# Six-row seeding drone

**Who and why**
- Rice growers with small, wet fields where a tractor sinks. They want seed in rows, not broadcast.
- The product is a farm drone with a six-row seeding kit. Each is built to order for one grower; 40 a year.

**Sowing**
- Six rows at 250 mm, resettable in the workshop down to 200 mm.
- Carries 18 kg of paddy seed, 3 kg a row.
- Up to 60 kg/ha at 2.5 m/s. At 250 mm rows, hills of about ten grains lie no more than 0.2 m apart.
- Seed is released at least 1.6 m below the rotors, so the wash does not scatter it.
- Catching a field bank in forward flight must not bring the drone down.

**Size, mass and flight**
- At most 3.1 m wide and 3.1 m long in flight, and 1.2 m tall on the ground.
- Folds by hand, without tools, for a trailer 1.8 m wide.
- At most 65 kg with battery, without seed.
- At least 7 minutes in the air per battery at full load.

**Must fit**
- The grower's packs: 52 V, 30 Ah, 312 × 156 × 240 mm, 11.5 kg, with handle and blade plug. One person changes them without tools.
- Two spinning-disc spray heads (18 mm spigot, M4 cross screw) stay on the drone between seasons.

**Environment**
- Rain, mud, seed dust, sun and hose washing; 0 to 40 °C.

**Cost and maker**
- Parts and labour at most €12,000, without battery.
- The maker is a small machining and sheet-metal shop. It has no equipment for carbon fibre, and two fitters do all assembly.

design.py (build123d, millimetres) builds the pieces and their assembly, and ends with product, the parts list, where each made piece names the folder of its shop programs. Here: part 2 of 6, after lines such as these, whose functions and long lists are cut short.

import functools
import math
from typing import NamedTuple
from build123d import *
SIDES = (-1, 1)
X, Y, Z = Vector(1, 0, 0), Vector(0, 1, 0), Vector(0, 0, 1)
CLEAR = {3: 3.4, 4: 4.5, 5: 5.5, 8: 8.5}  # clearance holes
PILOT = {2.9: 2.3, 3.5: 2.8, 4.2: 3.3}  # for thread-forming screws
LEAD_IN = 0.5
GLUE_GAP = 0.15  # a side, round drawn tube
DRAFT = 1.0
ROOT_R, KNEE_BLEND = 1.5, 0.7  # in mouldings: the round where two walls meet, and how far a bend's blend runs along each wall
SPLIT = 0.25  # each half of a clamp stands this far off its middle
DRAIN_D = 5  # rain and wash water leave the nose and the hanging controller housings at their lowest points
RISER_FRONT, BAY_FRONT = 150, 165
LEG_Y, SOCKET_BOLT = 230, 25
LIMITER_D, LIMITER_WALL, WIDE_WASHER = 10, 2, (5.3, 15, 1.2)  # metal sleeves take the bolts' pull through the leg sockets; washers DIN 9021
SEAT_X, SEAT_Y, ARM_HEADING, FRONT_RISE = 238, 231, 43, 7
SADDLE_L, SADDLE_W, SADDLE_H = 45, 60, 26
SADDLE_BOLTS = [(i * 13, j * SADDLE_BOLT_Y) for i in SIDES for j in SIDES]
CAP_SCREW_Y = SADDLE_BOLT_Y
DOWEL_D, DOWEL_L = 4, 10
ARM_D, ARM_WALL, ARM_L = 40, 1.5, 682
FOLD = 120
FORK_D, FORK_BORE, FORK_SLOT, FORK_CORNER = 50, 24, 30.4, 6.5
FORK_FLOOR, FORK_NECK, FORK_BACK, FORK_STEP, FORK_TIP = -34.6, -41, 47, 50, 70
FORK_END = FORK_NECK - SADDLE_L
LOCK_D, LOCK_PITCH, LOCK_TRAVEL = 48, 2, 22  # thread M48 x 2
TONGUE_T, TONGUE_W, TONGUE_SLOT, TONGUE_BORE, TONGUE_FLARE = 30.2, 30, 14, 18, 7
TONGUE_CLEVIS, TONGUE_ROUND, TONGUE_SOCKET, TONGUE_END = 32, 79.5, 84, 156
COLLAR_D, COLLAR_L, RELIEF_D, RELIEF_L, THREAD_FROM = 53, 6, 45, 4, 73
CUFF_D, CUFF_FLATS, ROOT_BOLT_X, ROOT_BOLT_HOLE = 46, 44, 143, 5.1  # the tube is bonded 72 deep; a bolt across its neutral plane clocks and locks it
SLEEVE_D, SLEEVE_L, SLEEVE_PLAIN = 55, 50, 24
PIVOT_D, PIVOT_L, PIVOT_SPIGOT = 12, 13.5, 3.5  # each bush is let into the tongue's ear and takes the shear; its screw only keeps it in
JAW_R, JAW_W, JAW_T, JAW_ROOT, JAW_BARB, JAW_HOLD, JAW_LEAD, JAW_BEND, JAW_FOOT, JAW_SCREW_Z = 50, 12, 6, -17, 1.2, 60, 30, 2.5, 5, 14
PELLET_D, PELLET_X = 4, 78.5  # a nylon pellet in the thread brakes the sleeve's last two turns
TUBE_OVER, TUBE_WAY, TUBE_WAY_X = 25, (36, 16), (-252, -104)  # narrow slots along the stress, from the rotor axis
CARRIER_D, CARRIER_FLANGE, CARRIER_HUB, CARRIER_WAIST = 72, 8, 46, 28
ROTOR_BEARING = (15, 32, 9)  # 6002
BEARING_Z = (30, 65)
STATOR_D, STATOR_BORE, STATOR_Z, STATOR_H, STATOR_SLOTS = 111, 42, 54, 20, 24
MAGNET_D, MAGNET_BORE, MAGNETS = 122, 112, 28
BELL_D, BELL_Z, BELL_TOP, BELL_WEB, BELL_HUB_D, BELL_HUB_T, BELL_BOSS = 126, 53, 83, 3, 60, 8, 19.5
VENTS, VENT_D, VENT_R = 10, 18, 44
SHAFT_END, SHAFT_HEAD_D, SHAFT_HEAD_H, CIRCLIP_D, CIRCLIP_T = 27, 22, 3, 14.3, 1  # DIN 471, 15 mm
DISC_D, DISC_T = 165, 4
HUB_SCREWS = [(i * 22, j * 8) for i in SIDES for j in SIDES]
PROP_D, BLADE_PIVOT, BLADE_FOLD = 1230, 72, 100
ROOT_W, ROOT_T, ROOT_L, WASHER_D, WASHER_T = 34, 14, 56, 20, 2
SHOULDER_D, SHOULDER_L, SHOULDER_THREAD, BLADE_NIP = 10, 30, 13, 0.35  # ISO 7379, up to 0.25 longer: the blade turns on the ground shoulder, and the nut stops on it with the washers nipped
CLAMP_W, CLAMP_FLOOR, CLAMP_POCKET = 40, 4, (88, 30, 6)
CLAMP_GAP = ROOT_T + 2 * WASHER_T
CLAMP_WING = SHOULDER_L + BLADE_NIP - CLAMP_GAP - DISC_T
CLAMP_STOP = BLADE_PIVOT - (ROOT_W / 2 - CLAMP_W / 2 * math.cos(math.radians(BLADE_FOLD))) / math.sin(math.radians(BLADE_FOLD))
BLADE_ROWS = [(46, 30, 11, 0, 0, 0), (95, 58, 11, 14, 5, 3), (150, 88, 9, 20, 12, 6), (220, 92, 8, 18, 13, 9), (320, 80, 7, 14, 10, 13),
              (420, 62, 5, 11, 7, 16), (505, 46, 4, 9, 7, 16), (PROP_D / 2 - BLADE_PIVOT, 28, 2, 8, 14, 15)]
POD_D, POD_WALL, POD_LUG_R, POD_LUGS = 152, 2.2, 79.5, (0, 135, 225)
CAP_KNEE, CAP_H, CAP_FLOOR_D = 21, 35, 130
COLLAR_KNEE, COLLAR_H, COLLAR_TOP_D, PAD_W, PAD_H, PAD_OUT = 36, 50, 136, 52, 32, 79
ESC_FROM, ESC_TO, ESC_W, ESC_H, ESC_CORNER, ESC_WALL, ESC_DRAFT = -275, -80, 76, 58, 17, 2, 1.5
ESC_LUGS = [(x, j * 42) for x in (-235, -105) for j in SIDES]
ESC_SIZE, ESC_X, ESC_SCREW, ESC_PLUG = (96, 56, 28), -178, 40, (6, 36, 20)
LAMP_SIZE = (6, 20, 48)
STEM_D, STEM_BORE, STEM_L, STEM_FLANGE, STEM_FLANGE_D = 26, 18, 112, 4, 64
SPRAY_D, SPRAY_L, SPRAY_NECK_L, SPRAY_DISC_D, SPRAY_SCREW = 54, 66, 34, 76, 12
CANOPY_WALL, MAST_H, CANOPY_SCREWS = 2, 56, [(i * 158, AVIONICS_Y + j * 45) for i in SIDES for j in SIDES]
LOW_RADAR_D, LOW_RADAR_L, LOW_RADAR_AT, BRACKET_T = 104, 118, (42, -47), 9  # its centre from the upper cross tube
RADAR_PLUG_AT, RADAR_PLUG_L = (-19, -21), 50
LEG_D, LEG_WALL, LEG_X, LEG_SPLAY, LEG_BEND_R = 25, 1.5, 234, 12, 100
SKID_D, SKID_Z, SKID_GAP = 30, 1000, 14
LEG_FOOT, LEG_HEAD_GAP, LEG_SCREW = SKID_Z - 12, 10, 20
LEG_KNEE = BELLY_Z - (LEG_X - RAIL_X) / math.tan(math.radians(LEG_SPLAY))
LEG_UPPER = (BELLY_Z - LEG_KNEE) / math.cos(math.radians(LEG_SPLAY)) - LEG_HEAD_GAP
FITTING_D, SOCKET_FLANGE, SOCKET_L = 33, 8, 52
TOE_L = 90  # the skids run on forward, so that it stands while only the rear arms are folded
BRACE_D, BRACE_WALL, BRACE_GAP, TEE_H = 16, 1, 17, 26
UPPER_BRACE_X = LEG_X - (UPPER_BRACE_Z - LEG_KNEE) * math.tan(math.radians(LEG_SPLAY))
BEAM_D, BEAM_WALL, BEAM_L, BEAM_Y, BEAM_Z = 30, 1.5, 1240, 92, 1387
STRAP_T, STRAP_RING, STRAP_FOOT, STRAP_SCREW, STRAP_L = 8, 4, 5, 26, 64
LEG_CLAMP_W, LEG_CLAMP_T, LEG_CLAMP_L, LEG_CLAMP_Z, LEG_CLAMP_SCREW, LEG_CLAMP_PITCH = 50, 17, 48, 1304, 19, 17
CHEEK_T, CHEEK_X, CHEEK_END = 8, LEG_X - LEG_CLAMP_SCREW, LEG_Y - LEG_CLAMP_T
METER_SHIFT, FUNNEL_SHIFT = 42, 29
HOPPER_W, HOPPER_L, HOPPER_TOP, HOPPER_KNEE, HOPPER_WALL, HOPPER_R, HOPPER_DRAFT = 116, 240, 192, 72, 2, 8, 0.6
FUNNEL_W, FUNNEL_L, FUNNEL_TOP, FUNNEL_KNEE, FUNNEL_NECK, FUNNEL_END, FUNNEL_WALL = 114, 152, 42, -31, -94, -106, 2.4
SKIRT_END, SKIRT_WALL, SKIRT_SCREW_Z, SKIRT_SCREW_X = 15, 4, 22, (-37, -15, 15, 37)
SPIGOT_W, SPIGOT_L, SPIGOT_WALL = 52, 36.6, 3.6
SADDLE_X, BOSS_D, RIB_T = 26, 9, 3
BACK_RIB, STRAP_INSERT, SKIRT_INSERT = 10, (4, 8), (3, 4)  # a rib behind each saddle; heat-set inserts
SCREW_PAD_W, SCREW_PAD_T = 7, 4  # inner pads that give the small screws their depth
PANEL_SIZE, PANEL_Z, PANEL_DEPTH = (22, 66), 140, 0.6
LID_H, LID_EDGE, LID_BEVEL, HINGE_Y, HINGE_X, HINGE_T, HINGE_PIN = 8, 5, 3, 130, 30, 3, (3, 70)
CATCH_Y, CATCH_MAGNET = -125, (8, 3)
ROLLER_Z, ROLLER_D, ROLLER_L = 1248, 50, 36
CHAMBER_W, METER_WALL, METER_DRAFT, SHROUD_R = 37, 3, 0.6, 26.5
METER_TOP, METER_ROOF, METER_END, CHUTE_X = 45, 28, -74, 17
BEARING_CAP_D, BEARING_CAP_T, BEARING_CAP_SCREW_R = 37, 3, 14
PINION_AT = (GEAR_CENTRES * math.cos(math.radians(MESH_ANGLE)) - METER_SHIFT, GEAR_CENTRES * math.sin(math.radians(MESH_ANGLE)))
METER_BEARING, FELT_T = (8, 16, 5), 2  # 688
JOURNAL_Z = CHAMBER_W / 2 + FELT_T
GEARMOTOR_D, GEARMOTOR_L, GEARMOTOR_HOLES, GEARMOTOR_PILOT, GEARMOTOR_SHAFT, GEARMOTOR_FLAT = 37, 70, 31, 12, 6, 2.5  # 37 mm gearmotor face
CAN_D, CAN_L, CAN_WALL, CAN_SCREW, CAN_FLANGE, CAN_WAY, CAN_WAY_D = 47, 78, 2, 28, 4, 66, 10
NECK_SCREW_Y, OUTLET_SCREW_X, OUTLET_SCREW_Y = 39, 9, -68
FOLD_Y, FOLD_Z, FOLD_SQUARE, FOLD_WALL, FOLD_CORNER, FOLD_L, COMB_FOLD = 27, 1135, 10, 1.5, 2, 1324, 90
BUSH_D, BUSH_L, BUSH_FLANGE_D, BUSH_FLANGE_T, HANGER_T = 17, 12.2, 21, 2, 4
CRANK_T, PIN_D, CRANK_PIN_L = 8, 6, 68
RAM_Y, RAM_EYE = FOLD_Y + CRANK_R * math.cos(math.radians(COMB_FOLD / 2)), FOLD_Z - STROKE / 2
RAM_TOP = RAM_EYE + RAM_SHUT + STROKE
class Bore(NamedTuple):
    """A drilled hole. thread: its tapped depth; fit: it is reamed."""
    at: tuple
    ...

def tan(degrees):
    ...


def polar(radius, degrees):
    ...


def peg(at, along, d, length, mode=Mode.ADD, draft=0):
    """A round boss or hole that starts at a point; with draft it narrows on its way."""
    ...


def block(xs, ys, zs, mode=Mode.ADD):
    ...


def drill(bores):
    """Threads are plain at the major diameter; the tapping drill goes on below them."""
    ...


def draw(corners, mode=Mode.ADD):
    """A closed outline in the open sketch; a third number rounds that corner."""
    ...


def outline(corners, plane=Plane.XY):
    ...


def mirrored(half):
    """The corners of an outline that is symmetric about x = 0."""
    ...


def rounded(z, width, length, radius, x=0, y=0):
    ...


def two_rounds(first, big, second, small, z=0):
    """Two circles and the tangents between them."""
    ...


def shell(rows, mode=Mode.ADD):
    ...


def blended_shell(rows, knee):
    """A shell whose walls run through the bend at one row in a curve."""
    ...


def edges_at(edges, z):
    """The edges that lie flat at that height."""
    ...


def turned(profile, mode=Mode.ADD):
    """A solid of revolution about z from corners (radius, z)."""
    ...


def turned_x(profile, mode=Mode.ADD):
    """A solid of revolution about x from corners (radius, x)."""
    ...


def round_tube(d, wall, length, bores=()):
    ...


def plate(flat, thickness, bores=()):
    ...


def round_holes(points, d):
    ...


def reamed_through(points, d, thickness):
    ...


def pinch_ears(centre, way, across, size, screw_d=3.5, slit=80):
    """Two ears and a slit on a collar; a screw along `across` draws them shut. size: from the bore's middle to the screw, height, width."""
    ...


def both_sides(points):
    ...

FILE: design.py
def make_low_radar():
    r, half = LOW_RADAR_D / 2, LOW_RADAR_L / 2
    with BuildPart() as radar:
        turned([(0, -half), (r - 2, -half), (r - 2, 14 - half), (r - 4, 14 - half), (r - 4, 16 - half), (r, 16 - half), (r, half, 4), (0, half)])
        drill([Bore((x, 0, k * half), -Z * k, 4, 10) for x in (0, 30) for k in SIDES])
        peg((*RADAR_PLUG_AT, -half), -Z, 18, 16)  # its plug
        peg((*RADAR_PLUG_AT, -half), -Z, 12, RADAR_PLUG_L)
    return radar.part


LOW_RADAR_REACH = math.hypot(*LOW_RADAR_AT)
BRACKET_PINCH = ((LOW_RADAR_REACH, 0, BRACKET_T / 2), X, Y, (15, BRACKET_T, 14))


def make_radar_bracket():
    with BuildPart() as bracket:
        with BuildSketch():
            SlotCenterPoint((LOW_RADAR_REACH / 2, 0), (LOW_RADAR_REACH, 0), 18)
            with Locations((LOW_RADAR_REACH, 0)):
                Circle(12)
        extrude(amount=BRACKET_T)
        pinch_ears(*BRACKET_PINCH)
        drill([Bore((LOW_RADAR_REACH, 0, 0), Z, BRACE_D + 0.1, BRACKET_T)] + [Bore((x, 0, 0), Z, CLEAR[4], BRACKET_T) for x in (0, 30)])
    return bracket.part


# ================================================================ landing gear
LEG_LOWER = LEG_KNEE - LEG_FOOT
LEG_TOP_WAY = Vector(-math.sin(math.radians(LEG_SPLAY)), 0, math.cos(math.radians(LEG_SPLAY)))
LEG_ACROSS = Y.cross(LEG_TOP_WAY)
FITTING_SEAT = FITTING_D / 2 + 0.5
LEG_BORES = [Bore(Z * LEG_SCREW - Y * LEG_D / 2, Y, PILOT[4.2], LEG_D),
             Bore(Z * LEG_LOWER + LEG_TOP_WAY * (LEG_UPPER - LEG_SCREW) - LEG_ACROSS * LEG_D / 2, LEG_ACROSS, CLEAR[4], LEG_D)]


def make_leg():
    knee = Vector(0, 0, LEG_LOWER)
    with BuildPart() as leg:
        with BuildLine():
            FilletPolyline((0, 0, 0), knee, knee + LEG_TOP_WAY * LEG_UPPER, radius=LEG_BEND_R)
        with BuildSketch():
            Circle(LEG_D / 2)
            Circle(LEG_D / 2 - LEG_WALL, mode=Mode.SUBTRACT)
        sweep()
        drill(LEG_BORES)
    return leg.part


def make_leg_socket():
    """It hangs from z = 0; the leg leaves it splayed toward +x."""
    screw = LEG_TOP_WAY * -(LEG_HEAD_GAP + LEG_SCREW)
    with BuildPart() as socket:
        peg(LEG_TOP_WAY * -SOCKET_L, LEG_TOP_WAY, FITTING_D, SOCKET_L + 6)
        peg(screw - LEG_ACROSS * FITTING_SEAT, LEG_ACROSS, 11, 2 * FITTING_SEAT)
        split(bisect_by=Plane.XY, keep=Keep.BOTTOM)
        extrude(rounded(0, FITTING_D + 2, 2 * SOCKET_BOLT + 16, 8), -SOCKET_FLANGE)
        peg(LEG_TOP_WAY * -SOCKET_L, LEG_TOP_WAY, LEG_D + 0.2, SOCKET_L - LEG_HEAD_GAP, Mode.SUBTRACT)
        peg(LEG_TOP_WAY * -SOCKET_L, LEG_TOP_WAY, LEG_D + 1.8, 0.8, Mode.SUBTRACT, 45)
        peg(screw - LEG_ACROSS * FITTING_SEAT, LEG_ACROSS, CLEAR[4], 2 * FITTING_SEAT, Mode.SUBTRACT)
        drill([Bore((0, j * SOCKET_BOLT, 0), -Z, LIMITER_D + 0.2, SOCKET_FLANGE) for j in SIDES])
    return socket.part


def make_socket_sleeve():
    return round_tube(LIMITER_D, LIMITER_WALL, SOCKET_FLANGE)


def skid_elbow(toe):
    """Origin where leg and skid meet; the skid leaves toward +y, and a hollow toe, through which the screw is reached, toward -y."""
    floor, r = LEG_FOOT - SKID_Z, FITTING_D / 2 + 2
    with BuildPart() as elbow:
        turned([(0, -18.5), (r, -18.5, 7), (r, 22), (r - 2, 31), (0, 31)])
        peg((0, 0, 0), Y, SKID_D + 5, 52)
        if toe:
            peg((0, -4, 0), -Y, 2 * r - 0.2, toe - 4)
            peg((0, -r - 1, 0), -Y, BEAM_D - 2 * BEAM_WALL, toe, Mode.SUBTRACT)
        peg((0, 0, floor), Z, LEG_D + 0.2, 50, Mode.SUBTRACT)
        peg((0, 0, 31), -Z, LEG_D + 1.8, 0.8, Mode.SUBTRACT, 45)
        peg((0, SKID_GAP, 0), Y, SKID_D + 0.2, 50, Mode.SUBTRACT)
        peg((0, 52, 0), -Y, SKID_D + 1.8, 0.8, Mode.SUBTRACT, 45)
        peg((0, 0, floor + LEG_SCREW), -Y, CLEAR[4], 30, Mode.SUBTRACT)
        peg((0, -FITTING_SEAT, floor + LEG_SCREW), -Y, 10, 5, Mode.SUBTRACT)
    return elbow.part


def make_skid_elbow():
    return skid_elbow(0)


def make_toe_elbow():
    return skid_elbow(TOE_L)


TEE_PINCH = ((0, 0, 0), X, Y, (20, 14, 14))


def tee(splay):
    """A collar round the leg, which stands along z, with a socket for a cross tube toward -x."""
    way = Vector(-math.cos(math.radians(splay)), 0, math.sin(math.radians(splay)))
    with BuildPart() as fitting:
        Cylinder(FITTING_D / 2 - 0.5, TEE_H)
        peg((0, 0, 0), way, BRACE_D + 5, 40)
        pinch_ears(*TEE_PINCH)
        peg(way * BRACE_GAP, way, BRACE_D + 0.2, 40, Mode.SUBTRACT)
        peg(way * 40, -way, BRACE_D + 1.4, 0.6, Mode.SUBTRACT, 45)
        Cylinder(LEG_D / 2 + 0.05, 2 * TEE_H, mode=Mode.SUBTRACT)
    return fitting.part


def make_square_tee():
    return tee(0)


def make_splayed_tee():
    return tee(LEG_SPLAY)


SKID_L, BRACE_L, UPPER_BRACE_L = 2 * (LEG_Y - SKID_GAP), 2 * (LEG_X - BRACE_GAP), 2 * (UPPER_BRACE_X - BRACE_GAP)


def make_skid():
    return round_tube(SKID_D, BEAM_WALL, SKID_L)


def make_cross_tube():
    return round_tube(BRACE_D, BRACE_WALL, BRACE_L)


def make_upper_cross_tube():
    return round_tube(BRACE_D, BRACE_WALL, UPPER_BRACE_L)


# ================================================================ arm fold: x runs outward from the pivot
FORK_OUTSIDE = [(ARM_D / 2 - 1, FORK_END), (ARM_D / 2, FORK_END + 1), (ARM_D / 2, FORK_NECK), (FORK_D / 2, FORK_NECK), (FORK_D / 2, FORK_STEP),
                (LOCK_D / 2, FORK_STEP), (LOCK_D / 2, FORK_TIP - 1), (LOCK_D / 2 - 1, FORK_TIP)]
FORK_BORES = [Bore((0, 0, FORK_D / 2), -Z, PIVOT_D, FORK_D, fit=True), Bore((FORK_END + SADDLE_L / 2, 0, ARM_D / 2), -Z, DOWEL_D + 0.1, ARM_D)]
LOCK_STOP = FORK_STEP + SLEEVE_L + LOCK_TRAVEL
TONGUE_OUTSIDE = [(RELIEF_D / 2, -TONGUE_W / 2), (RELIEF_D / 2, THREAD_FROM), (LOCK_D / 2, THREAD_FROM + 1.5), (LOCK_D / 2, LOCK_STOP), (COLLAR_D / 2, LOCK_STOP),
                  (COLLAR_D / 2, LOCK_STOP + COLLAR_L - 1), (COLLAR_D / 2 - 1, LOCK_STOP + COLLAR_L), (CUFF_D / 2, LOCK_STOP + COLLAR_L), (CUFF_D / 2, TONGUE_END - LEAD_IN),
                  (CUFF_D / 2 - LEAD_IN, TONGUE_END)]
CUFF_R, EAR_FLOOR = ARM_D / 2 + GLUE_GAP, TONGUE_T / 2 - PIVOT_SPIGOT
TONGUE_INSIDE = [(CUFF_R + LEAD_IN, TONGUE_END), (CUFF_R, TONGUE_END - LEAD_IN), (CUFF_R, TONGUE_SOCKET), (TONGUE_BORE / 2, TONGUE_SOCKET)]
TONGUE_BORES = [Bore((0, 0, EAR_FLOOR), -Z, 5, 2 * EAR_FLOOR, 2 * EAR_FLOOR), Bore((PELLET_X, LOCK_D / 2, 0), -Y, PELLET_D, PELLET_D),
                Bore((ROOT_BOLT_X, CUFF_FLATS / 2, 0), -Y, ROOT_BOLT_HOLE, CUFF_FLATS)]
SLEEVE_OUTSIDE = [(SLEEVE_D / 2 - 1, 0), (SLEEVE_D / 2, 1), (SLEEVE_D / 2, SLEEVE_L - 2), (SLEEVE_D / 2 - 2, SLEEVE_L)]
SLEEVE_INSIDE = [(LOCK_D / 2, SLEEVE_L), (LOCK_D / 2, SLEEVE_PLAIN), (LOCK_D / 2 + 0.05, SLEEVE_PLAIN), (LOCK_D / 2 + 0.05, 0.3), (LOCK_D / 2 + 0.35, 0)]
TUBE_L = ARM_L + TUBE_OVER - TONGUE_SOCKET
TUBE_ROTOR_X = TUBE_L / 2 - TUBE_OVER
TUBE_BORES = [Bore((TUBE_ROTOR_X, 0, ARM_D / 2), -Z, DOWEL_D + 0.1, ARM_D), Bore((TUBE_ROTOR_X + ESC_X, 0, -ARM_D / 2), Z, DOWEL_D + 0.1, 4),
              Bore((TUBE_ROTOR_X - ARM_L + ROOT_BOLT_X, ARM_D / 2, 0), -Y, ROOT_BOLT_HOLE, ARM_D)]


def fork_slot(floor):
    half = FORK_SLOT / 2
    return outline([(floor, -half, FORK_CORNER), (FORK_TIP + 20, -half), (FORK_TIP + 20, half), (floor, half, FORK_CORNER)], Plane.XZ)


def make_fork():
    """The slot opens toward +y. Its back stops the arm when open, its floor when folded."""
    with BuildPart() as fork:
        turned_x([(0, FORK_END), *FORK_OUTSIDE, (0, FORK_TIP)])
        extrude(Pos(0, -TONGUE_W / 2, 0) * fork_slot(FORK_FLOOR), FORK_D, Y, mode=Mode.SUBTRACT)
        extrude(fork_slot(FORK_BACK), FORK_D, -Y, mode=Mode.SUBTRACT)
        peg((FORK_END, 0, 0), X, FORK_BORE, FORK_FLOOR + FORK_CORNER - FORK_END, Mode.SUBTRACT)
        drill(FORK_BORES)
    return fork.part


def tongue_plan():
    half, flare = TONGUE_W / 2, FORK_BACK + FORK_CORNER + 1 + TONGUE_FLARE
    with BuildSketch() as plan:
        draw([(0, -half), (flare, -half, TONGUE_FLARE), (flare, -LOCK_D), (TONGUE_END, -LOCK_D), (TONGUE_END, LOCK_D), (flare, LOCK_D), (flare, half, TONGUE_FLARE), (0, half)])
        Circle(half)
    return plan.sketch


def tongue_side():
    half, nose = TONGUE_T / 2, -TONGUE_W / 2 - 1
    upper = [(nose, half), (TONGUE_ROUND, half, FORK_CORNER), (TONGUE_ROUND, LOCK_D), (TONGUE_END, LOCK_D)]
    with BuildSketch(Plane.XZ) as side:
        draw([*upper, *[(c[0], -c[1], *c[2:]) for c in reversed(upper)]])
        SlotCenterPoint((0, 0), (TONGUE_CLEVIS + 2, 0), TONGUE_SLOT, mode=Mode.SUBTRACT)  # the cables pass between the ears
    return side.sketch


def cuff_flat(side):
    """What the cutter takes off the cuff for the bolt's head and its nut."""
    start, end = LOCK_STOP + COLLAR_L + 1, TONGUE_END + 20
    return outline([(start, side * CUFF_FLATS / 2, FORK_CORNER), (end, side * CUFF_FLATS / 2), (end, side * LOCK_D), (start, side * LOCK_D)])


def make_tongue():
    with BuildPart() as tongue:
        turned_x([(0, -TONGUE_W / 2), *TONGUE_OUTSIDE, *TONGUE_INSIDE, (TONGUE_BORE / 2, TONGUE_CLEVIS), (0, TONGUE_CLEVIS)])
        turned_x([(RELIEF_D / 2, LOCK_STOP - RELIEF_L), (LOCK_D, LOCK_STOP - RELIEF_L), (LOCK_D, LOCK_STOP), (RELIEF_D / 2, LOCK_STOP)], Mode.SUBTRACT)
        extrude(tongue_plan(), LOCK_D, both=True, mode=Mode.INTERSECT)
        extrude(tongue_side(), LOCK_D, both=True, mode=Mode.INTERSECT)
        for k in SIDES:
            extrude(cuff_flat(k), LOCK_D, both=True, mode=Mode.SUBTRACT)
            peg((0, 0, k * EAR_FLOOR), Z * k, PIVOT_D, PIVOT_SPIGOT, Mode.SUBTRACT)
        drill(TONGUE_BORES)
    return tongue.part


def make_lock_pellet():
    """It stands in the tongue's thread, level with the crests."""
    with BuildPart() as pellet:
        peg((PELLET_X, LOCK_D / 2, 0), -Y, PELLET_D - 0.06, PELLET_D)
        peg((0, 0, 0), X, LOCK_D, TONGUE_END, Mode.INTERSECT)
    return pellet.part


def make_lock_sleeve():
    with BuildPart() as sleeve:
        turned_x(SLEEVE_OUTSIDE + SLEEVE_INSIDE)
    return sleeve.part


PIVOT_OUTSIDE = [(PIVOT_D / 2 - 0.32, 0), (PIVOT_D / 2 - 0.02, 0.3), (PIVOT_D / 2 - 0.02, PIVOT_L - 0.3), (PIVOT_D / 2 - 0.32, PIVOT_L)]
PIVOT_BORE = 5.2


def make_pivot_bush():
    with BuildPart() as bush:
        turned([(PIVOT_BORE / 2, 0), *PIVOT_OUTSIDE, (PIVOT_BORE / 2, PIVOT_L)])
    return bush.part


def tube_ways():
    with BuildSketch() as ways:
        with Locations(*[(TUBE_ROTOR_X + x, 0) for x in TUBE_WAY_X]):
            SlotOverall(*TUBE_WAY)
    return ways.sketch


def make_arm_tube():
    with BuildPart() as tube:
        add(round_tube(ARM_D, ARM_WALL, TUBE_L, TUBE_BORES))
        extrude(tube_ways(), ARM_D, mode=Mode.SUBTRACT)
    return tube.part


JAW_GAP, SEAT_MIDDLE = TONGUE_T / 2 + 0.2, FORK_NECK - SADDLE_L / 2
JAW_TURN = Rot(0, 0, FOLD - 90)


def make_arm_catch():
    """The folded arm lies along y from the pivot at the origin, and leaves toward +x. The foot is screwed to the flank of the arm's seat."""
    edge, tip, top = TONGUE_W / 2, TONGUE_T / 2 - JAW_BARB, JAW_GAP + JAW_T
    crest = edge + (JAW_GAP - tip) / tan(JAW_HOLD)
    end = crest + 1 + (JAW_BARB + 2) / tan(JAW_LEAD)
    upper = [(JAW_ROOT, JAW_GAP, 1.5), (edge, JAW_GAP), (crest, tip), (crest + 1, tip), (end, tip + JAW_BARB + 2), (end, top, 2), (-FORK_D, top)]
    flank = Plane(JAW_TURN.inverse() * Pos(SEAT_MIDDLE, SADDLE_W / 2, 0) * Rot(-90, 0, 0))
    with BuildPart() as catch:
        extrude(outline([*upper, *[(c[0], -c[1], *c[2:]) for c in reversed(upper)]], Plane.XZ.offset(-JAW_R)), JAW_W / 2, both=True)
        split(bisect_by=flank, keep=Keep.TOP)
        with BuildSketch(flank):
            RectangleRounded(SADDLE_L - 4, 2 * top, 4)
            round_holes([(0, k * JAW_SCREW_Z) for k in SIDES], CLEAR[4])
        extrude(amount=JAW_FOOT)
    return catch.part


# ================================================================ rotor: z is its axis, from the arm's axis
CARRIER_TOP = STATOR_Z + STATOR_H
SEAT_R = ROTOR_BEARING[1] / 2 - 0.01
CARRIER_OUTSIDE = [(CARRIER_D / 2 - LEAD_IN, SADDLE_H), (CARRIER_D / 2, SADDLE_H + LEAD_IN), (CARRIER_D / 2, SADDLE_H + CARRIER_FLANGE), (CARRIER_HUB / 2, SADDLE_H + CARRIER_FLANGE),
                   (CARRIER_HUB / 2, STATOR_Z), (STATOR_BORE / 2 - 0.03, STATOR_Z), (STATOR_BORE / 2 - 0.03, CARRIER_TOP - LEAD_IN), (STATOR_BORE / 2 - 0.03 - LEAD_IN, CARRIER_TOP)]
CARRIER_INSIDE = [(SEAT_R + LEAD_IN, CARRIER_TOP), (SEAT_R, CARRIER_TOP - LEAD_IN), (SEAT_R, BEARING_Z[1]), (CARRIER_WAIST / 2, BEARING_Z[1]),
                  (CARRIER_WAIST / 2, BEARING_Z[0] + ROTOR_BEARING[2]), (SEAT_R, BEARING_Z[0] + ROTOR_BEARING[2]), (SEAT_R, SADDLE_H + LEAD_IN), (SEAT_R + LEAD_IN, SADDLE_H)]
CARRIER_BORES = [Bore((x, y, SADDLE_H), Z, 5, CARRIER_FLANGE, CARRIER_FLANGE) for x, y in SADDLE_BOLTS]
BELL_OUTSIDE = [(BELL_D / 2, BELL_Z), (BELL_D / 2, BELL_TOP - 1), (BELL_D / 2 - 1, BELL_TOP)]
MAGNET_SEAT, MAGNET_LEDGE = MAGNET_D / 2 + 0.03, MAGNET_D / 2 - 2
BELL_INSIDE = [(BELL_BOSS / 2, CARRIER_TOP), (BELL_BOSS / 2, BELL_TOP - BELL_HUB_T), (BELL_HUB_D / 2, BELL_TOP - BELL_HUB_T), (BELL_HUB_D / 2, BELL_TOP - BELL_WEB),
               (MAGNET_LEDGE, BELL_TOP - BELL_WEB), (MAGNET_LEDGE, CARRIER_TOP), (MAGNET_SEAT, CARRIER_TOP), (MAGNET_SEAT, BELL_Z)]
BELL_BORES = [Bore((x, y, BELL_TOP), -Z, 5, BELL_HUB_T, BELL_HUB_T) for x, y in HUB_SCREWS]
VENT_POINTS = [polar(VENT_R, 360 * k / VENTS) for k in range(VENTS)]
VENT_BORES = [Bore((x, y, BELL_TOP), -Z, VENT_D, BELL_WEB) for x, y in VENT_POINTS]
JOURNAL_R = ROTOR_BEARING[0] / 2
SHAFT_OUTSIDE = [(JOURNAL_R - LEAD_IN, SHAFT_END), (JOURNAL_R, SHAFT_END + LEAD_IN), (JOURNAL_R, CARRIER_TOP), (JOURNAL_R + 0.02, CARRIER_TOP + 0.5), (JOURNAL_R + 0.02, BELL_TOP),
                 (SHAFT_HEAD_D / 2, BELL_TOP), (SHAFT_HEAD_D / 2, BELL_TOP + SHAFT_HEAD_H - LEAD_IN), (SHAFT_HEAD_D / 2 - LEAD_IN, BELL_TOP + SHAFT_HEAD_H)]
CIRCLIP_GROOVE = (BEARING_Z[0] - CIRCLIP_T - 0.1, BEARING_Z[0])


def make_stator_carrier():
    with BuildPart() as carrier:
        turned(CARRIER_OUTSIDE + CARRIER_INSIDE)
        drill(CARRIER_BORES)
    return carrier.part


def make_stator():
    with BuildPart() as stator:
        with BuildSketch():
            Circle(STATOR_D / 2)
            with PolarLocations(STATOR_D / 2, STATOR_SLOTS, 180 / STATOR_SLOTS):
                Rectangle(36, 2.5, mode=Mode.SUBTRACT)
            Circle(STATOR_BORE / 2, mode=Mode.SUBTRACT)
        extrude(amount=STATOR_H)
        with BuildSketch(Plane.XY.offset(-4)):
            with PolarLocations(STATOR_D / 2 - 10, STATOR_SLOTS):
                Rectangle(15, 7)
        extrude(amount=STATOR_H + 8)  # the coils
    return stator.part


def make_magnet_ring():
    with BuildPart() as ring:
        with BuildSketch():
            Circle(MAGNET_D / 2)
            Circle(MAGNET_BORE / 2, mode=Mode.SUBTRACT)
            with PolarLocations(MAGNET_BORE / 2, MAGNETS):
                Rectangle(5, 2, mode=Mode.SUBTRACT)
        extrude(amount=CARRIER_TOP - BELL_Z)
    return ring.part


def make_bell():
    with BuildPart() as bell:
        turned([*BELL_OUTSIDE, (JOURNAL_R, BELL_TOP), (JOURNAL_R, CARRIER_TOP), *BELL_INSIDE])
        drill(BELL_BORES + VENT_BORES)
    return bell.part


def groove(d, span):
    turned([(d / 2, span[0]), (d, span[0]), (d, span[1]), (d / 2, span[1])], Mode.SUBTRACT)


def make_rotor_shaft():
    with BuildPart() as shaft:
        turned([(0, SHAFT_END), *SHAFT_OUTSIDE, (0, BELL_TOP + SHAFT_HEAD_H)])
        groove(CIRCLIP_D, CIRCLIP_GROOVE)
    return shaft.part


def rotor_disc_flat():
    with BuildSketch() as flat:
        Circle(DISC_D / 2)
        round_holes([(0, 0)], SHAFT_HEAD_D + 0.3)
        round_holes([p for p in VENT_POINTS if abs(p[1]) > 1], VENT_D + 4)
        round_holes(HUB_SCREWS, CLEAR[5])
        for angle in (45, 90, 135, 225, 270, 315):
            with Locations(Rot(0, 0, angle) * Pos(DISC_D / 2 - 15, 0)):
                SlotOverall(36, 12, rotation=90, mode=Mode.SUBTRACT)
    return flat.sketch


DISC_BORES = reamed_through(both_sides([(BLADE_PIVOT, 0)]), SHOULDER_D, DISC_T)


def make_rotor_disc():
    return plate(rotor_disc_flat(), DISC_T, DISC_BORES)


CLAMP_BORES = [Bore((x, y, 0), Z, CLEAR[5], CLAMP_FLOOR) for x, y in HUB_SCREWS] + [Bore((i * BLADE_PIVOT, 0, CLAMP_GAP), Z, SHOULDER_D, CLAMP_WING, fit=True) for i in SIDES]


def blade_clamp_plan():
    with BuildSketch() as plan:
        SlotCenterToCenter(2 * BLADE_PIVOT - 12, CLAMP_W)
    return plan.sketch


def make_blade_clamp():
    """It stands on the rotor disc; the corners of its middle block stop the blades when they are folded."""
    top = CLAMP_GAP + CLAMP_WING
    with BuildPart() as clamp:
        extrude(blade_clamp_plan(), top)
        for i in SIDES:
            block((i * CLAMP_STOP, i * DISC_D), (-CLAMP_W, CLAMP_W), (0, CLAMP_GAP), Mode.SUBTRACT)
        extrude(rounded(CLAMP_FLOOR, *CLAMP_POCKET), top, mode=Mode.SUBTRACT)
        drill(CLAMP_BORES)
    return clamp.part


def aerofoil(hand, x, chord, thickness, pitch, sweep_back, rise):
    with BuildSketch(Plane.YZ.offset(x)) as section:
        with BuildLine():
            upper = [(-0.5, 0.04), (-0.2, 0.42), (0.15, 0.62), (0.42, 0.36), (0.5, 0), (0.42, -0.26), (0.15, -0.38), (-0.2, -0.22), (-0.5, -0.04)]
            c, s = polar(1, pitch)
            points = [(hand * (u * chord * c - v * thickness * s - sweep_back), u * chord * s + v * thickness * c + rise) for u, v in upper]
            Spline(*points)
            Line(points[-1], points[0])
        make_face()
    return section.sketch


def blade(hand):
    """A folding blade of a 48 inch propeller; hand 1 turns anticlockwise from above."""
    with BuildPart() as piece:
        loft([aerofoil(hand, *row) for row in BLADE_ROWS])
        with BuildSketch():
            Circle(ROOT_W / 2)
            Rectangle(ROOT_L, ROOT_W, align=(Align.MIN, Align.CENTER))
            Circle(SHOULDER_D / 2 + 0.03, mode=Mode.SUBTRACT)
        extrude(amount=ROOT_T / 2, both=True)
    return piece.part


def make_left_blade():
    return blade(1)


def make_right_blade():
    return blade(-1)


# ---------------------------------------------------------------- pod and speed controller, parted on the arm's middle plane
POD_R, POD_NOTCH, ESC_L = POD_D / 2, ARM_D + 0.6, ESC_TO - ESC_FROM
POD_LUG_POINTS = [polar(POD_LUG_R, angle) for angle in POD_LUGS]
LUG_D, LUG_H, EAR_T = 9, 10, 3


def cap_profile(inset):
    return [(0, 0), (POD_R - inset, 0), (POD_R - inset - CAP_KNEE * tan(2), inset * 0.4 - CAP_KNEE, 9 - inset), (CAP_FLOOR_D / 2 - inset * 0.5, inset - CAP_H, 6 - inset), (0, inset - CAP_H)]


def collar_profile(inset):
    return [(0, 0), (POD_R - inset, 0), (POD_R - inset - COLLAR_KNEE * tan(3), COLLAR_KNEE - inset * 0.2, 12 - inset), (COLLAR_TOP_D / 2 - inset * 1.1, COLLAR_H), (0, COLLAR_H)]


def collar_pads(inset, mode):
    shell([(0, PAD_W - 2 * inset, 2 * (PAD_OUT - inset), 5 - inset), (PAD_H - inset, PAD_W - 3 - 2 * inset, 2 * (PAD_OUT - 1.5 - inset), 5 - inset)], mode)


def make_pod_cap():
    with BuildPart() as cap:
        turned(cap_profile(0))
        for x, y in POD_LUG_POINTS:
            peg((x, y, 0), -Z, LUG_D + 1, EAR_T, draft=DRAFT)
        turned(cap_profile(POD_WALL), Mode.SUBTRACT)
        for j in SIDES:
            peg((0, j * CAP_SCREW_Y, 1 - CAP_H), Z, 9.5, CAP_H - SADDLE_H - 1, draft=DRAFT)
            peg((0, j * CAP_SCREW_Y, -CAP_H), Z, CLEAR[4], CAP_H, Mode.SUBTRACT)
        for x, y in POD_LUG_POINTS:
            peg((x, y, 0), -Z, CLEAR[3], EAR_T, Mode.SUBTRACT)
        for x, y in [(0, 0), *[polar(50, 45 + 90 * k) for k in range(4)]]:
            peg((x, y, -CAP_H), Z, 8, POD_WALL, Mode.SUBTRACT)  # cooling air, drains, and the spray head's lead
        peg((-SADDLE_W, 0, 0), -X, POD_NOTCH, POD_R, Mode.SUBTRACT)
    return cap.part


def make_pod_collar():
    with BuildPart() as collar:
        turned(collar_profile(0))
        collar_pads(0, Mode.ADD)
        for x, y in POD_LUG_POINTS:
            peg((x, y, 0), Z, LUG_D, LUG_H, draft=DRAFT)
        turned(collar_profile(POD_WALL), Mode.SUBTRACT)
        collar_pads(POD_WALL, Mode.SUBTRACT)
        for x, y in POD_LUG_POINTS:
            peg((x, y, 0), Z, PILOT[2.9] + 0.1, LUG_H, Mode.SUBTRACT, 0.5)
        peg((-SADDLE_W, 0, 0), -X, POD_NOTCH, POD_R, Mode.SUBTRACT)
    return collar.part


ESC_CORNER_AT = (ESC_FROM + ESC_CORNER / 2, ESC_W / 2 - ESC_CORNER / 2)
ESC_DRAIN = Bore((ESC_FROM, 0, ESC_H - ESC_WALL - DRAIN_D / 2 - 0.1), X, DRAIN_D, 7)

ESC_BORES = ([Bore((ESC_CORNER_AT[0] - 2, j * (ESC_CORNER_AT[1] + 2), 44), (X - Y * j).normalized(), 5, 9) for j in SIDES] + [ESC_DRAIN]
             + [Bore((ESC_X + i * ESC_SCREW, 0, ESC_H), -Z, CLEAR[3], ESC_WALL + 1) for i in SIDES] + [Bore((x, y, SPLIT), Z, 4, LUG_H, LUG_H) for x, y in ESC_LUGS])


def esc_plan(z, inset):
    x0, x1, y, corner = ESC_FROM + inset, ESC_TO - inset, ESC_W / 2 - inset, ESC_CORNER - 0.6 * inset
    half = [(x1, y, 9 - inset), (x0 + corner, y, 6 - inset), (x0, y - corner, 6 - inset)]
    return outline([*half, *[(a, -b, r) for a, b, r in reversed(half)]], Plane.XY.offset(z))


def esc_body(inset, mode=Mode.ADD):
    knee = ESC_H - 3 - inset * 0.4
    loft([esc_plan(SPLIT, inset), esc_plan(knee, inset + knee * tan(ESC_DRAFT)), esc_plan(ESC_H - inset, inset * 0.4 + 4.4)], ruled=True, mode=mode)


def make_esc_housing(drilled=True):
    """It is the controller's heat sink: 0.04 m2 of aluminium in the rotor's wash sheds 47 W at about 26 K."""
    with BuildPart() as housing:
        esc_body(0)
        for x, y in ESC_LUGS:
            shell([(SPLIT + rise, LUG_D + 1 - rise / 25, 2 * LUG_D - rise / 25, 4.7, x, y - math.copysign(4, y)) for rise in (0, LUG_H)])
        esc_body(ESC_WALL, Mode.SUBTRACT)
        peg((ESC_FROM - 1, 0, 0), X, ARM_D, ESC_L + 2, Mode.SUBTRACT)
        if drilled:
            drill(ESC_BORES)
    return housing.part


def make_esc_cover():
    flange = -SPLIT - ESC_WALL - 0.5
    with BuildPart() as cover:
        peg((ESC_FROM, 0, 0), X, ARM_D + 2 * ESC_WALL + 2, ESC_L)
        block((ESC_FROM, ESC_TO), (-ESC_W, ESC_W), (flange, -SPLIT))
        fillet(edges_at(cover.edges(), flange).filter_by(Axis.X).filter_by_position(Axis.Y, -ARM_D, ARM_D), ROOT_R)
        loft([esc_plan(-SPLIT, 0), esc_plan(-ARM_D, ARM_D * tan(ESC_DRAFT))], ruled=True, mode=Mode.INTERSECT)
        for x, y in ESC_LUGS:
            peg((x, y, -SPLIT), -Z, LUG_D + 3, EAR_T, draft=DRAFT)
            peg((x, y, -SPLIT), -Z, CLEAR[4], EAR_T, Mode.SUBTRACT)
        peg((ESC_FROM - 1, 0, 0), X, ARM_D, ESC_L + 2, Mode.SUBTRACT)
        peg((ESC_X, 0, -ARM_D / 2 - 1), Z, DOWEL_D - 0.05, 4, draft=DRAFT)  # it clocks the housing on the tube
    return cover.part


def make_speed_controller():
    """Its flat base lies at z = 0, bedded on the housing with thermal paste; the leads plug in at both ends."""
    (length, width, height), (deep, wide, high) = ESC_SIZE, ESC_PLUG
    with BuildPart() as controller:
        extrude(rounded(0, length, width, 4), -height)
        extrude(rounded(2 - height, length + 2 * deep, wide, 2), high)
        drill([Bore((i * ESC_SCREW, 0, 0), -Z, 3, 8) for i in SIDES])
    return controller.part


def make_arm_lamp():
    depth, width, height = LAMP_SIZE
    with BuildPart() as lamp:
        with BuildSketch(Plane.YZ):
            RectangleRounded(width, height, 3)
        extrude(amount=depth)
        for z in (-15, 0, 15):
            peg((depth, 0, z), X, 12, 2, draft=30)
    return lamp.part


# ---------------------------------------------------------------- spray heads, left on the front arms
def make_spray_stem():
    """It hangs plumb from a flange that is square to the rotor's axis."""
    flange = Plane.XY.rotated((0, -FRONT_RISE, 0))
    with BuildPart() as stem:
        turned([(0, STEM_FLANGE), (19, STEM_FLANGE), (19, -STEM_FLANGE), (STEM_D / 2, -22, 10), (STEM_D / 2, -STEM_L + 30, 10), (STEM_D / 2 + 3, -STEM_L + 24), (STEM_D / 2 + 3, -STEM_L), (0, -STEM_L)])
        split(bisect_by=flange, keep=Keep.BOTTOM)
        peg((0, 0, 0), -flange.z_dir, STEM_FLANGE_D, STEM_FLANGE)
        turned([(0, STEM_FLANGE), (STEM_BORE / 2 + 0.1, STEM_FLANGE), (STEM_BORE / 2 + 0.1, LEAD_IN - STEM_L), (STEM_BORE / 2 + 0.1 + LEAD_IN, -STEM_L), (0, -STEM_L)], Mode.SUBTRACT)
        drill([Bore((0, j * CAP_SCREW_Y, 0), -flange.z_dir, CLEAR[4], STEM_FLANGE) for j in SIDES] + [Bore((0, 0, SPRAY_SCREW - STEM_L), Y, CLEAR[4], STEM_D)])
        peg((0, STEM_D / 2 + 2, SPRAY_SCREW - STEM_L), Y, 9, 3, Mode.SUBTRACT)
    return stem.part


def make_spray_motor():
    r, low = SPRAY_D / 2, -SPRAY_L - SPRAY_NECK_L
    with BuildPart() as motor:
        turned([(0, 24), (STEM_BORE / 2, 24), (STEM_BORE / 2, 0), (r - 6, 0), (r, -8, 8), (r, 8 - SPRAY_L, 8), (r - 5, -SPRAY_L), (r + 2, -SPRAY_L - 6), (r + 2, -SPRAY_L - 16),
                (r - 4, -SPRAY_L - 20), (r - 4, low + 8), (SPRAY_DISC_D / 2, low + 3), (SPRAY_DISC_D / 2, low), (4.05, low), (4.05, low + 12), (0, low + 12)])
        peg((r + 3, 0, -40), Z, 15, 60)  # feed pipe, valve and hose barb
        peg((r + 3, 0, 20), Z, 25, 42)
        peg((r + 3, 0, 62), Z, 12, 34)
        drill([Bore((0, STEM_BORE / 2, SPRAY_SCREW), -Y, 4, 12)])
    return motor.part


def make_spray_disc():
    with BuildPart() as disc:
        turned([(0, 12), (4, 12), (4, -1), (SPRAY_DISC_D / 2 - 2, -1), (SPRAY_DISC_D / 2 - 2, -6), (12, -11), (9, -16), (0, -16)])
    return disc.part


# ================================================================ beams and their carriers
def make_beam():
    return round_tube(BEAM_D, BEAM_WALL, BEAM_L)


STRAP_BORES = [Bore((i * STRAP_SCREW, SPLIT + STRAP_FOOT, STRAP_T / 2), -Y, CLEAR[4], STRAP_FOOT) for i in SIDES]


def strap_flat():
    with BuildSketch() as flat:
        Circle(BEAM_D / 2 + STRAP_RING)
        Rectangle(STRAP_L, 2 * (SPLIT + STRAP_FOOT))
        split(bisect_by=Plane.XZ.offset(-SPLIT), keep=Keep.BOTTOM)
        Circle(BEAM_D / 2, mode=Mode.SUBTRACT)
    return flat.sketch


def make_beam_strap():
    return plate(strap_flat(), STRAP_T, STRAP_BORES)


# cheeks and fold plate lie with x across the beams and y up from their axis
BEAM_SEAT_BORES = [Bore((i * BEAM_Y + j * STRAP_SCREW, -SPLIT, CHEEK_T / 2), -Y, 4, 14, 11) for i in SIDES for j in SIDES]
CHEEK_DROP = LEG_CLAMP_Z - BEAM_Z
CHEEK_BORES = BEAM_SEAT_BORES + [Bore((i * CHEEK_END, CHEEK_DROP + k * LEG_CLAMP_PITCH, CHEEK_T / 2), -X * i, 4, 16, 13) for i in SIDES for k in (-1, 0, 1)]
SEAT_END = BEAM_Y + STRAP_L / 2 + 2
FOLD_PLATE_BORES = BEAM_SEAT_BORES + [Bore((FOLD_Y, FOLD_Z - BEAM_Z, CHEEK_T), -Z, BUSH_D, CHEEK_T, fit=True), Bore((RAM_Y, RAM_TOP - BEAM_Z, CHEEK_T), -Z, PIN_D, CHEEK_T, fit=True)]


def cheek_flat():
    top, low = CHEEK_DROP + LEG_CLAMP_L / 2, CHEEK_DROP - LEG_CLAMP_L / 2
    with BuildSketch() as flat:
        draw(mirrored([(BEAM_Y, -30, 30), (CHEEK_END - 24, low, 10), (CHEEK_END, low), (CHEEK_END, top), (CHEEK_END - 20, top, 10), (SEAT_END, -16, 6), (SEAT_END, -SPLIT)]))
        round_holes(both_sides([(BEAM_Y, 0)]), BEAM_D)
        draw(mirrored([(BEAM_Y - 44, -12, 4), (BEAM_Y - 34, 1)]), Mode.SUBTRACT)
        for i in SIDES:
            draw([(i * (CHEEK_END - 26), top - 6, 3), (i * (BEAM_Y + 18), -24, 2), (i * (CHEEK_END - 26), low + 16, 3)], Mode.SUBTRACT)
    return flat.sketch


def make_kit_cheek():
    return plate(cheek_flat(), CHEEK_T, CHEEK_BORES)


def fold_plate_flat():
    low, pin = FOLD_Z - BEAM_Z, RAM_TOP - BEAM_Z
    with BuildSketch() as flat:
        draw([(-SEAT_END, -SPLIT), (-SEAT_END, -26, 6), (-40, -26, 30), (FOLD_Y - 16, low), (FOLD_Y + 10, low), (FOLD_Y + 10, -30, 4), (RAM_Y - 9, -30, 3), (RAM_Y - 9, pin - 9, 8.5),
              (RAM_Y + 9, pin - 9, 8.5), (RAM_Y + 9, -26, 4), (SEAT_END, -26, 6), (SEAT_END, -SPLIT)])
        with Locations((FOLD_Y, low)):
            Circle(17)
        round_holes(both_sides([(BEAM_Y, 0)]), BEAM_D)
        draw([(-22, -22, 5), (FOLD_Y - 3, -150, 2), (FOLD_Y - 3, -22, 5)], Mode.SUBTRACT)
    return flat.sketch


def make_fold_plate():
    return plate(fold_plate_flat(), CHEEK_T, FOLD_PLATE_BORES)


# ================================================================ hopper, lid and funnel: z = 0 on the beams' axis, for the lid on the hopper's rim
def narrowed(z, top, width, length, radius, inset, draft):
    """A row of a shell that narrows downward from its top."""
    step = inset + (top - z) * tan(draft)
    return z, width - 2 * step, length - 2 * step, max(radius - inset, 1)


def hopper_rows(share):
    """share: 0 the outside, 1 the inside."""
    inset, skirt = share * HOPPER_WALL, FUNNEL_WALL + 0.2
    upper = [narrowed(z, HOPPER_TOP, HOPPER_W, HOPPER_L, HOPPER_R, inset, HOPPER_DRAFT) for z in (HOPPER_TOP, HOPPER_KNEE + 1.1 * share)]
    lower = [narrowed(z, FUNNEL_TOP, FUNNEL_W - 2 * skirt, FUNNEL_L - 2 * skirt - 2 * share * (SKIRT_WALL - HOPPER_WALL), HOPPER_R - 2, inset, HOPPER_DRAFT) for z in (FUNNEL_TOP + 0.1 + 0.1 * share, SKIRT_END)]
    return upper + lower


def hopper_step_rows(inset):
    return [(HOPPER_KNEE, 46 - 2 * inset, 212 - 2 * inset, 4 - inset), (FUNNEL_TOP + 10 + inset, 43 - 2 * inset, 208 - 2 * inset, 4 - inset)]


def wall_plane(way, half, z):
    """The hopper's outer wall at height z, facing `way`, with y up the wall."""
    lean = tan(HOPPER_DRAFT)
    return Plane(way * (half - (HOPPER_TOP - z) * lean) + Z * z, x_dir=Z.cross(way), z_dir=(way - Z * lean).normalized())


def skirt_bores(d):
    return [Bore((x, j * FUNNEL_L / 2, SKIRT_SCREW_Z), -Y * j, d, 9) for x in SKIRT_SCREW_X for j in SIDES]


HOPPER_BORES = skirt_bores(SKIRT_INSERT[0] + 1) + [Bore((-HINGE_X - 3, HINGE_Y, HOPPER_TOP), X, HINGE_PIN[0] + 0.2, 2 * HINGE_X + 6)]
LUG_ROOT, HOPPER_WALL_H = HOPPER_L / 2 - HINGE_Y - 1, HOPPER_TOP - HOPPER_KNEE
# the hinge has no stop of its own: an outer lid swings right over and hangs on its hopper, a middle one leans on the canopy
LID_OVER = 270 + math.degrees(math.atan((HINGE_Y - LID_H - HOPPER_L / 2) / HOPPER_WALL_H + tan(HOPPER_DRAFT)))
LID_LEAN = 90 + math.degrees(math.asin((BAY_FRONT - 0.5 - CANOPY_WALL - HINGE_Y - LID_H) / (HINGE_Y + HOPPER_L / 2 - LID_BEVEL)))


def leaf(x, z0, corners):
    """A hinge lug, drafted both ways from the plane of the pin at height z0; corners are measured from the pin."""
    t = HINGE_T / 2
    with BuildPart() as lug:
        extrude(outline([(HINGE_Y + y, z0 + z, *r) for y, z, *r in corners], Plane((x, 0, 0), x_dir=Y, z_dir=X)), t, both=True)
        thin = t - 30 * tan(DRAFT)
        extrude(outline([(x + thin, z0 - 30), (x + t, z0), (x + thin, z0 + 30), (x - thin, z0 + 30), (x - t, z0), (x - thin, z0 - 30)], Plane.XZ), 2 * HINGE_Y, both=True, mode=Mode.INTERSECT)
    return lug.part


def make_hopper(drilled=True):
    with BuildPart() as step_room:
        shell(hopper_step_rows(HOPPER_WALL))
        fillet(step_room.edges().group_by(Axis.Z)[0], ROOT_R)
    with BuildPart() as hopper:
        add(blended_shell(hopper_rows(0), 2))
        shell(hopper_step_rows(0))
        fillet(hopper.edges(Select.NEW), HOPPER_WALL / 2)
        peg((0, CATCH_Y, HOPPER_TOP), -Z, CATCH_MAGNET[0] + 5, 6, draft=4)
        for i in SIDES:
            add(leaf(i * HINGE_X, HOPPER_TOP, [(LUG_ROOT, 0), (LUG_ROOT, -9), (3.5, -4.5, 2), (5, 0), (3.5, 4.5, 2), (-3.5, 4.5, 2), (-5, 0)]))
        add(blended_shell(hopper_rows(1), 1), mode=Mode.SUBTRACT)
        add(step_room.part, mode=Mode.SUBTRACT)
        peg((0, CATCH_Y, HOPPER_TOP), -Z, CATCH_MAGNET[0] + 0.1, CATCH_MAGNET[1], Mode.SUBTRACT)
        for j in SIDES:
            with BuildSketch(wall_plane(Y * j, HOPPER_L / 2, PANEL_Z)):
                with GridLocations(2 * SADDLE_X - 4, 1, 2, 1):
                    RectangleRounded(*PANEL_SIZE, 3)
            extrude(amount=-PANEL_DEPTH, mode=Mode.SUBTRACT)
            with BuildSketch(wall_plane(Y * j, HOPPER_L / 2 - HOPPER_WALL / 2, PANEL_Z)):
                with Locations(*both_sides([(SADDLE_X - 2, 6 - PANEL_SIZE[1] / 2)])):
                    Circle(2.5)  # a stud at the foot of each panel, and a bar over it
                with Locations(*both_sides([(SADDLE_X - 2, 5 + PANEL_SIZE[1] / 2)])):
                    Rectangle(PANEL_SIZE[0] - 4, 3)
            extrude(amount=HOPPER_WALL / 2 + 0.8)
            with BuildSketch(wall_plane(X * j, HOPPER_W / 2, PANEL_Z + 12)):
                for u, angle in ((-75, 125), (-35, 125), (35, 55), (75, 55)):
                    with Locations((u, 0)):
                        SlotOverall(46, 6, rotation=angle)
                with Locations((0, HOPPER_TOP - PANEL_Z - 12.01)):
                    Rectangle(8, 60, align=(Align.CENTER, Align.MAX))
            extrude(amount=1)
        if drilled:
            drill(HOPPER_BORES)
    return hopper.part


LID_BORES = [Bore((-HINGE_PIN[1] / 2 - 1, HINGE_Y, 0), X, HINGE_PIN[0] - 0.05, HINGE_PIN[1] + 2)]
LID_GROOVES = [(x, y, length) for x in (-36, 36) for y, length in ((-56, 96), (56, 96))] + [(x, y, 56) for x in (-12, 12) for y in (-74, 0, 74)]


def lid_rows(inset):
    side = inset + LID_EDGE * tan(DRAFT)
    return [(0, HOPPER_W - 2 * inset, HOPPER_L - 2 * inset, HOPPER_R - inset), (LID_EDGE - 0.4 * inset, HOPPER_W - 2 * side, HOPPER_L - 2 * side, HOPPER_R - inset),
            (LID_H - inset, HOPPER_W - 2 * LID_BEVEL - inset, HOPPER_L - 2 * LID_BEVEL - inset, HOPPER_R - LID_BEVEL - inset / 2)]


def make_lid(drilled=True):
    with BuildPart() as lid:
        shell(lid_rows(0))
        shell([(0, 26, 14, 6, 0, CATCH_Y + 1), (4.5, 25, 13, 5.5, 0, CATCH_Y + 1)])  # thumb tab with the catch
        for i in SIDES:
            add(leaf(i * (HINGE_X + HINGE_T + 0.3), 0, [(LUG_ROOT, 0), (-5, 0), (-3.5, -4.5, 2), (3.5, -4.5, 2), (5, 0), (3.5, 4.5, 2), (LUG_ROOT, 4.5)]))
        shell(lid_rows(HOPPER_WALL), Mode.SUBTRACT)
        peg((0, CATCH_Y, 0), Z, CATCH_MAGNET[0] + 0.1, CATCH_MAGNET[1], Mode.SUBTRACT)
        with BuildSketch(Plane.XY.offset(LID_H)):
            for x, y, length in LID_GROOVES:
                with Locations((x, y)):
                    SlotOverall(length, 10, rotation=90)
        extrude(amount=-PANEL_DEPTH, mode=Mode.SUBTRACT)
        if drilled:
            drill(LID_BORES)
    return lid.part


NECK_SCREW_Z = ROLLER_Z + NECK_SCREW_Y - BEAM_Z
FUNNEL_BORES = (skirt_bores(CLEAR[3]) + [Bore((FUNNEL_SHIFT, SPIGOT_L / 2, NECK_SCREW_Z), -Y, PILOT[2.9], SPIGOT_L)]
                + [Bore((i * SADDLE_X, j * (BEAM_Y - SPLIT), k * STRAP_SCREW), -Y * j, STRAP_INSERT[0] + 1, STRAP_INSERT[1] + 1) for i in SIDES for j in SIDES for k in SIDES])


def funnel_rows(share):
    inset = share * FUNNEL_WALL
    upper = [(*narrowed(z, FUNNEL_TOP, FUNNEL_W, FUNNEL_L, HOPPER_R, inset, HOPPER_DRAFT), 0) for z in (FUNNEL_TOP, FUNNEL_KNEE + share)]
    lower = [(*narrowed(z, FUNNEL_NECK, SPIGOT_W, SPIGOT_L - 2 * share * (SPIGOT_WALL - FUNNEL_WALL), 4, inset, HOPPER_DRAFT), FUNNEL_SHIFT) for z in (FUNNEL_NECK + share, FUNNEL_END)]
    return upper + lower


def rib_roots(edges, half):
    """Where the ribs of the saddles meet a wall that stands this far from the middle."""
    return edges.filter_by(lambda edge: edge.length > STRAP_SCREW and abs(abs(edge.center().X) - SADDLE_X) < RIB_T and abs(abs(edge.center().Y) - half) < FUNNEL_WALL)


def make_funnel(drilled=True):
    foot, face, pad = FUNNEL_L / 2 - 3, BEAM_Y - SPLIT, SPIGOT_L / 2 - SPIGOT_WALL - SCREW_PAD_T / 2 + 1
    with BuildPart() as room:
        add(blended_shell(funnel_rows(1), 1))
        for x, y in both_sides([(SADDLE_X, j * foot) for j in SIDES]):
            shell([(z, RIB_T - lean, 2 * BACK_RIB - lean, 0.8, x, y) for z, lean in ((FUNNEL_KNEE - 2 * BACK_RIB, -0.3), (SKIRT_END - 1, 0.9))], Mode.SUBTRACT)
        fillet(rib_roots(room.edges(), FUNNEL_L / 2 - FUNNEL_WALL), FUNNEL_WALL / 2)
    with BuildPart() as funnel:
        add(blended_shell(funnel_rows(0), 2))
        for i in SIDES:
            for j in SIDES:
                with BuildSketch(Plane((i * SADDLE_X, j * foot, 0), x_dir=X, z_dir=Y * j)):
                    Rectangle(RIB_T + 0.6, 2 * STRAP_SCREW)
                extrude(amount=face - foot, taper=DRAFT)
        fillet(rib_roots(funnel.edges(), FUNNEL_L / 2), FUNNEL_WALL / 2)
        for i in SIDES:
            for j in SIDES:
                for k in SIDES:
                    peg((i * SADDLE_X, j * foot, k * STRAP_SCREW), Y * j, BOSS_D + 0.6, face - foot, draft=DRAFT)
                    peg((i * SADDLE_X, j * face, k * STRAP_SCREW), -Y * j, STRAP_INSERT[0] + 0.7, face - foot - 2.5, Mode.SUBTRACT, 0.5)
        for j in SIDES:
            peg((-FUNNEL_W / 2, j * BEAM_Y, 0), X, BEAM_D, FUNNEL_W, Mode.SUBTRACT)
        add(room.part, mode=Mode.SUBTRACT)
        for j in SIDES:
            shell([(z, SCREW_PAD_W - lean, SCREW_PAD_T + 2 - lean, 1.5, FUNNEL_SHIFT, j * pad) for z, lean in ((FUNNEL_END, 0), (FUNNEL_NECK, 0.4))])
        if drilled:
            drill(FUNNEL_BORES)
    return funnel.part


# ================================================================ seed meter
ROLLER_AT = (-METER_SHIFT, 0)
SEAT_END_Z = JOURNAL_Z + METER_BEARING[2]
CAN_SCREWS = [(PINION_AT[0], PINION_AT[1] + j * CAN_SCREW) for j in SIDES]
GEARMOTOR_SCREWS = [(PINION_AT[0], PINION_AT[1] + j * GEARMOTOR_HOLES / 2) for j in SIDES]
METER_SEAT_D = METER_BEARING[1] - 0.04
BEARING_CAP_Z = SEAT_END_Z + 1.5
BEARING_CAP_SCREWS = [polar(BEARING_CAP_SCREW_R, 30 + 120 * k) for k in range(3)]


def meter_outline(grow, past, z):
    """The seed chamber, grown by a wall: inlet over the roller, a shroud round it, and a chute at 45 degrees to the outlet."""
    r, chute = SHROUD_R + grow, CHUTE_X + grow
    back, inlet, knee = -METER_SHIFT - r, r - METER_SHIFT, -r * tan(22.5)
    return outline([(-chute, METER_END - past), (-chute, knee + back + chute, ROOT_R), (back, knee, r), (back, METER_TOP + past), (inlet, METER_TOP + past),
                    (inlet, METER_ROOF + grow, ROOT_R), (chute, METER_ROOF + grow, 20 + grow), (chute, METER_END - past)], Plane.XY.offset(z))


def gear_rim(grow, z):
    return two_rounds(ROLLER_AT, 25.5 + grow, PINION_AT, 19.5 + grow, z)


def bearing_seat(way, bored):
    """For a 688 bearing and its felt, which go in from the chamber; it is moulded small and bored."""
    mouth, depth = (*ROLLER_AT, way * CHAMBER_W / 2), SEAT_END_Z - CHAMBER_W / 2
    peg(mouth, Z * way, METER_SEAT_D if bored else METER_SEAT_D - 0.6, depth, Mode.SUBTRACT, 0 if bored else DRAFT)
    peg(mouth, Z * way, METER_BEARING[1] + 0.8, 0.8, Mode.SUBTRACT, 45)


def neck_hole(way):
    """A screw from each side holds the funnel's neck in the inlet."""
    peg((-METER_SHIFT, NECK_SCREW_Y, way * (CHAMBER_W / 2 + METER_WALL)), -Z * way, CLEAR[3], METER_WALL, Mode.SUBTRACT)
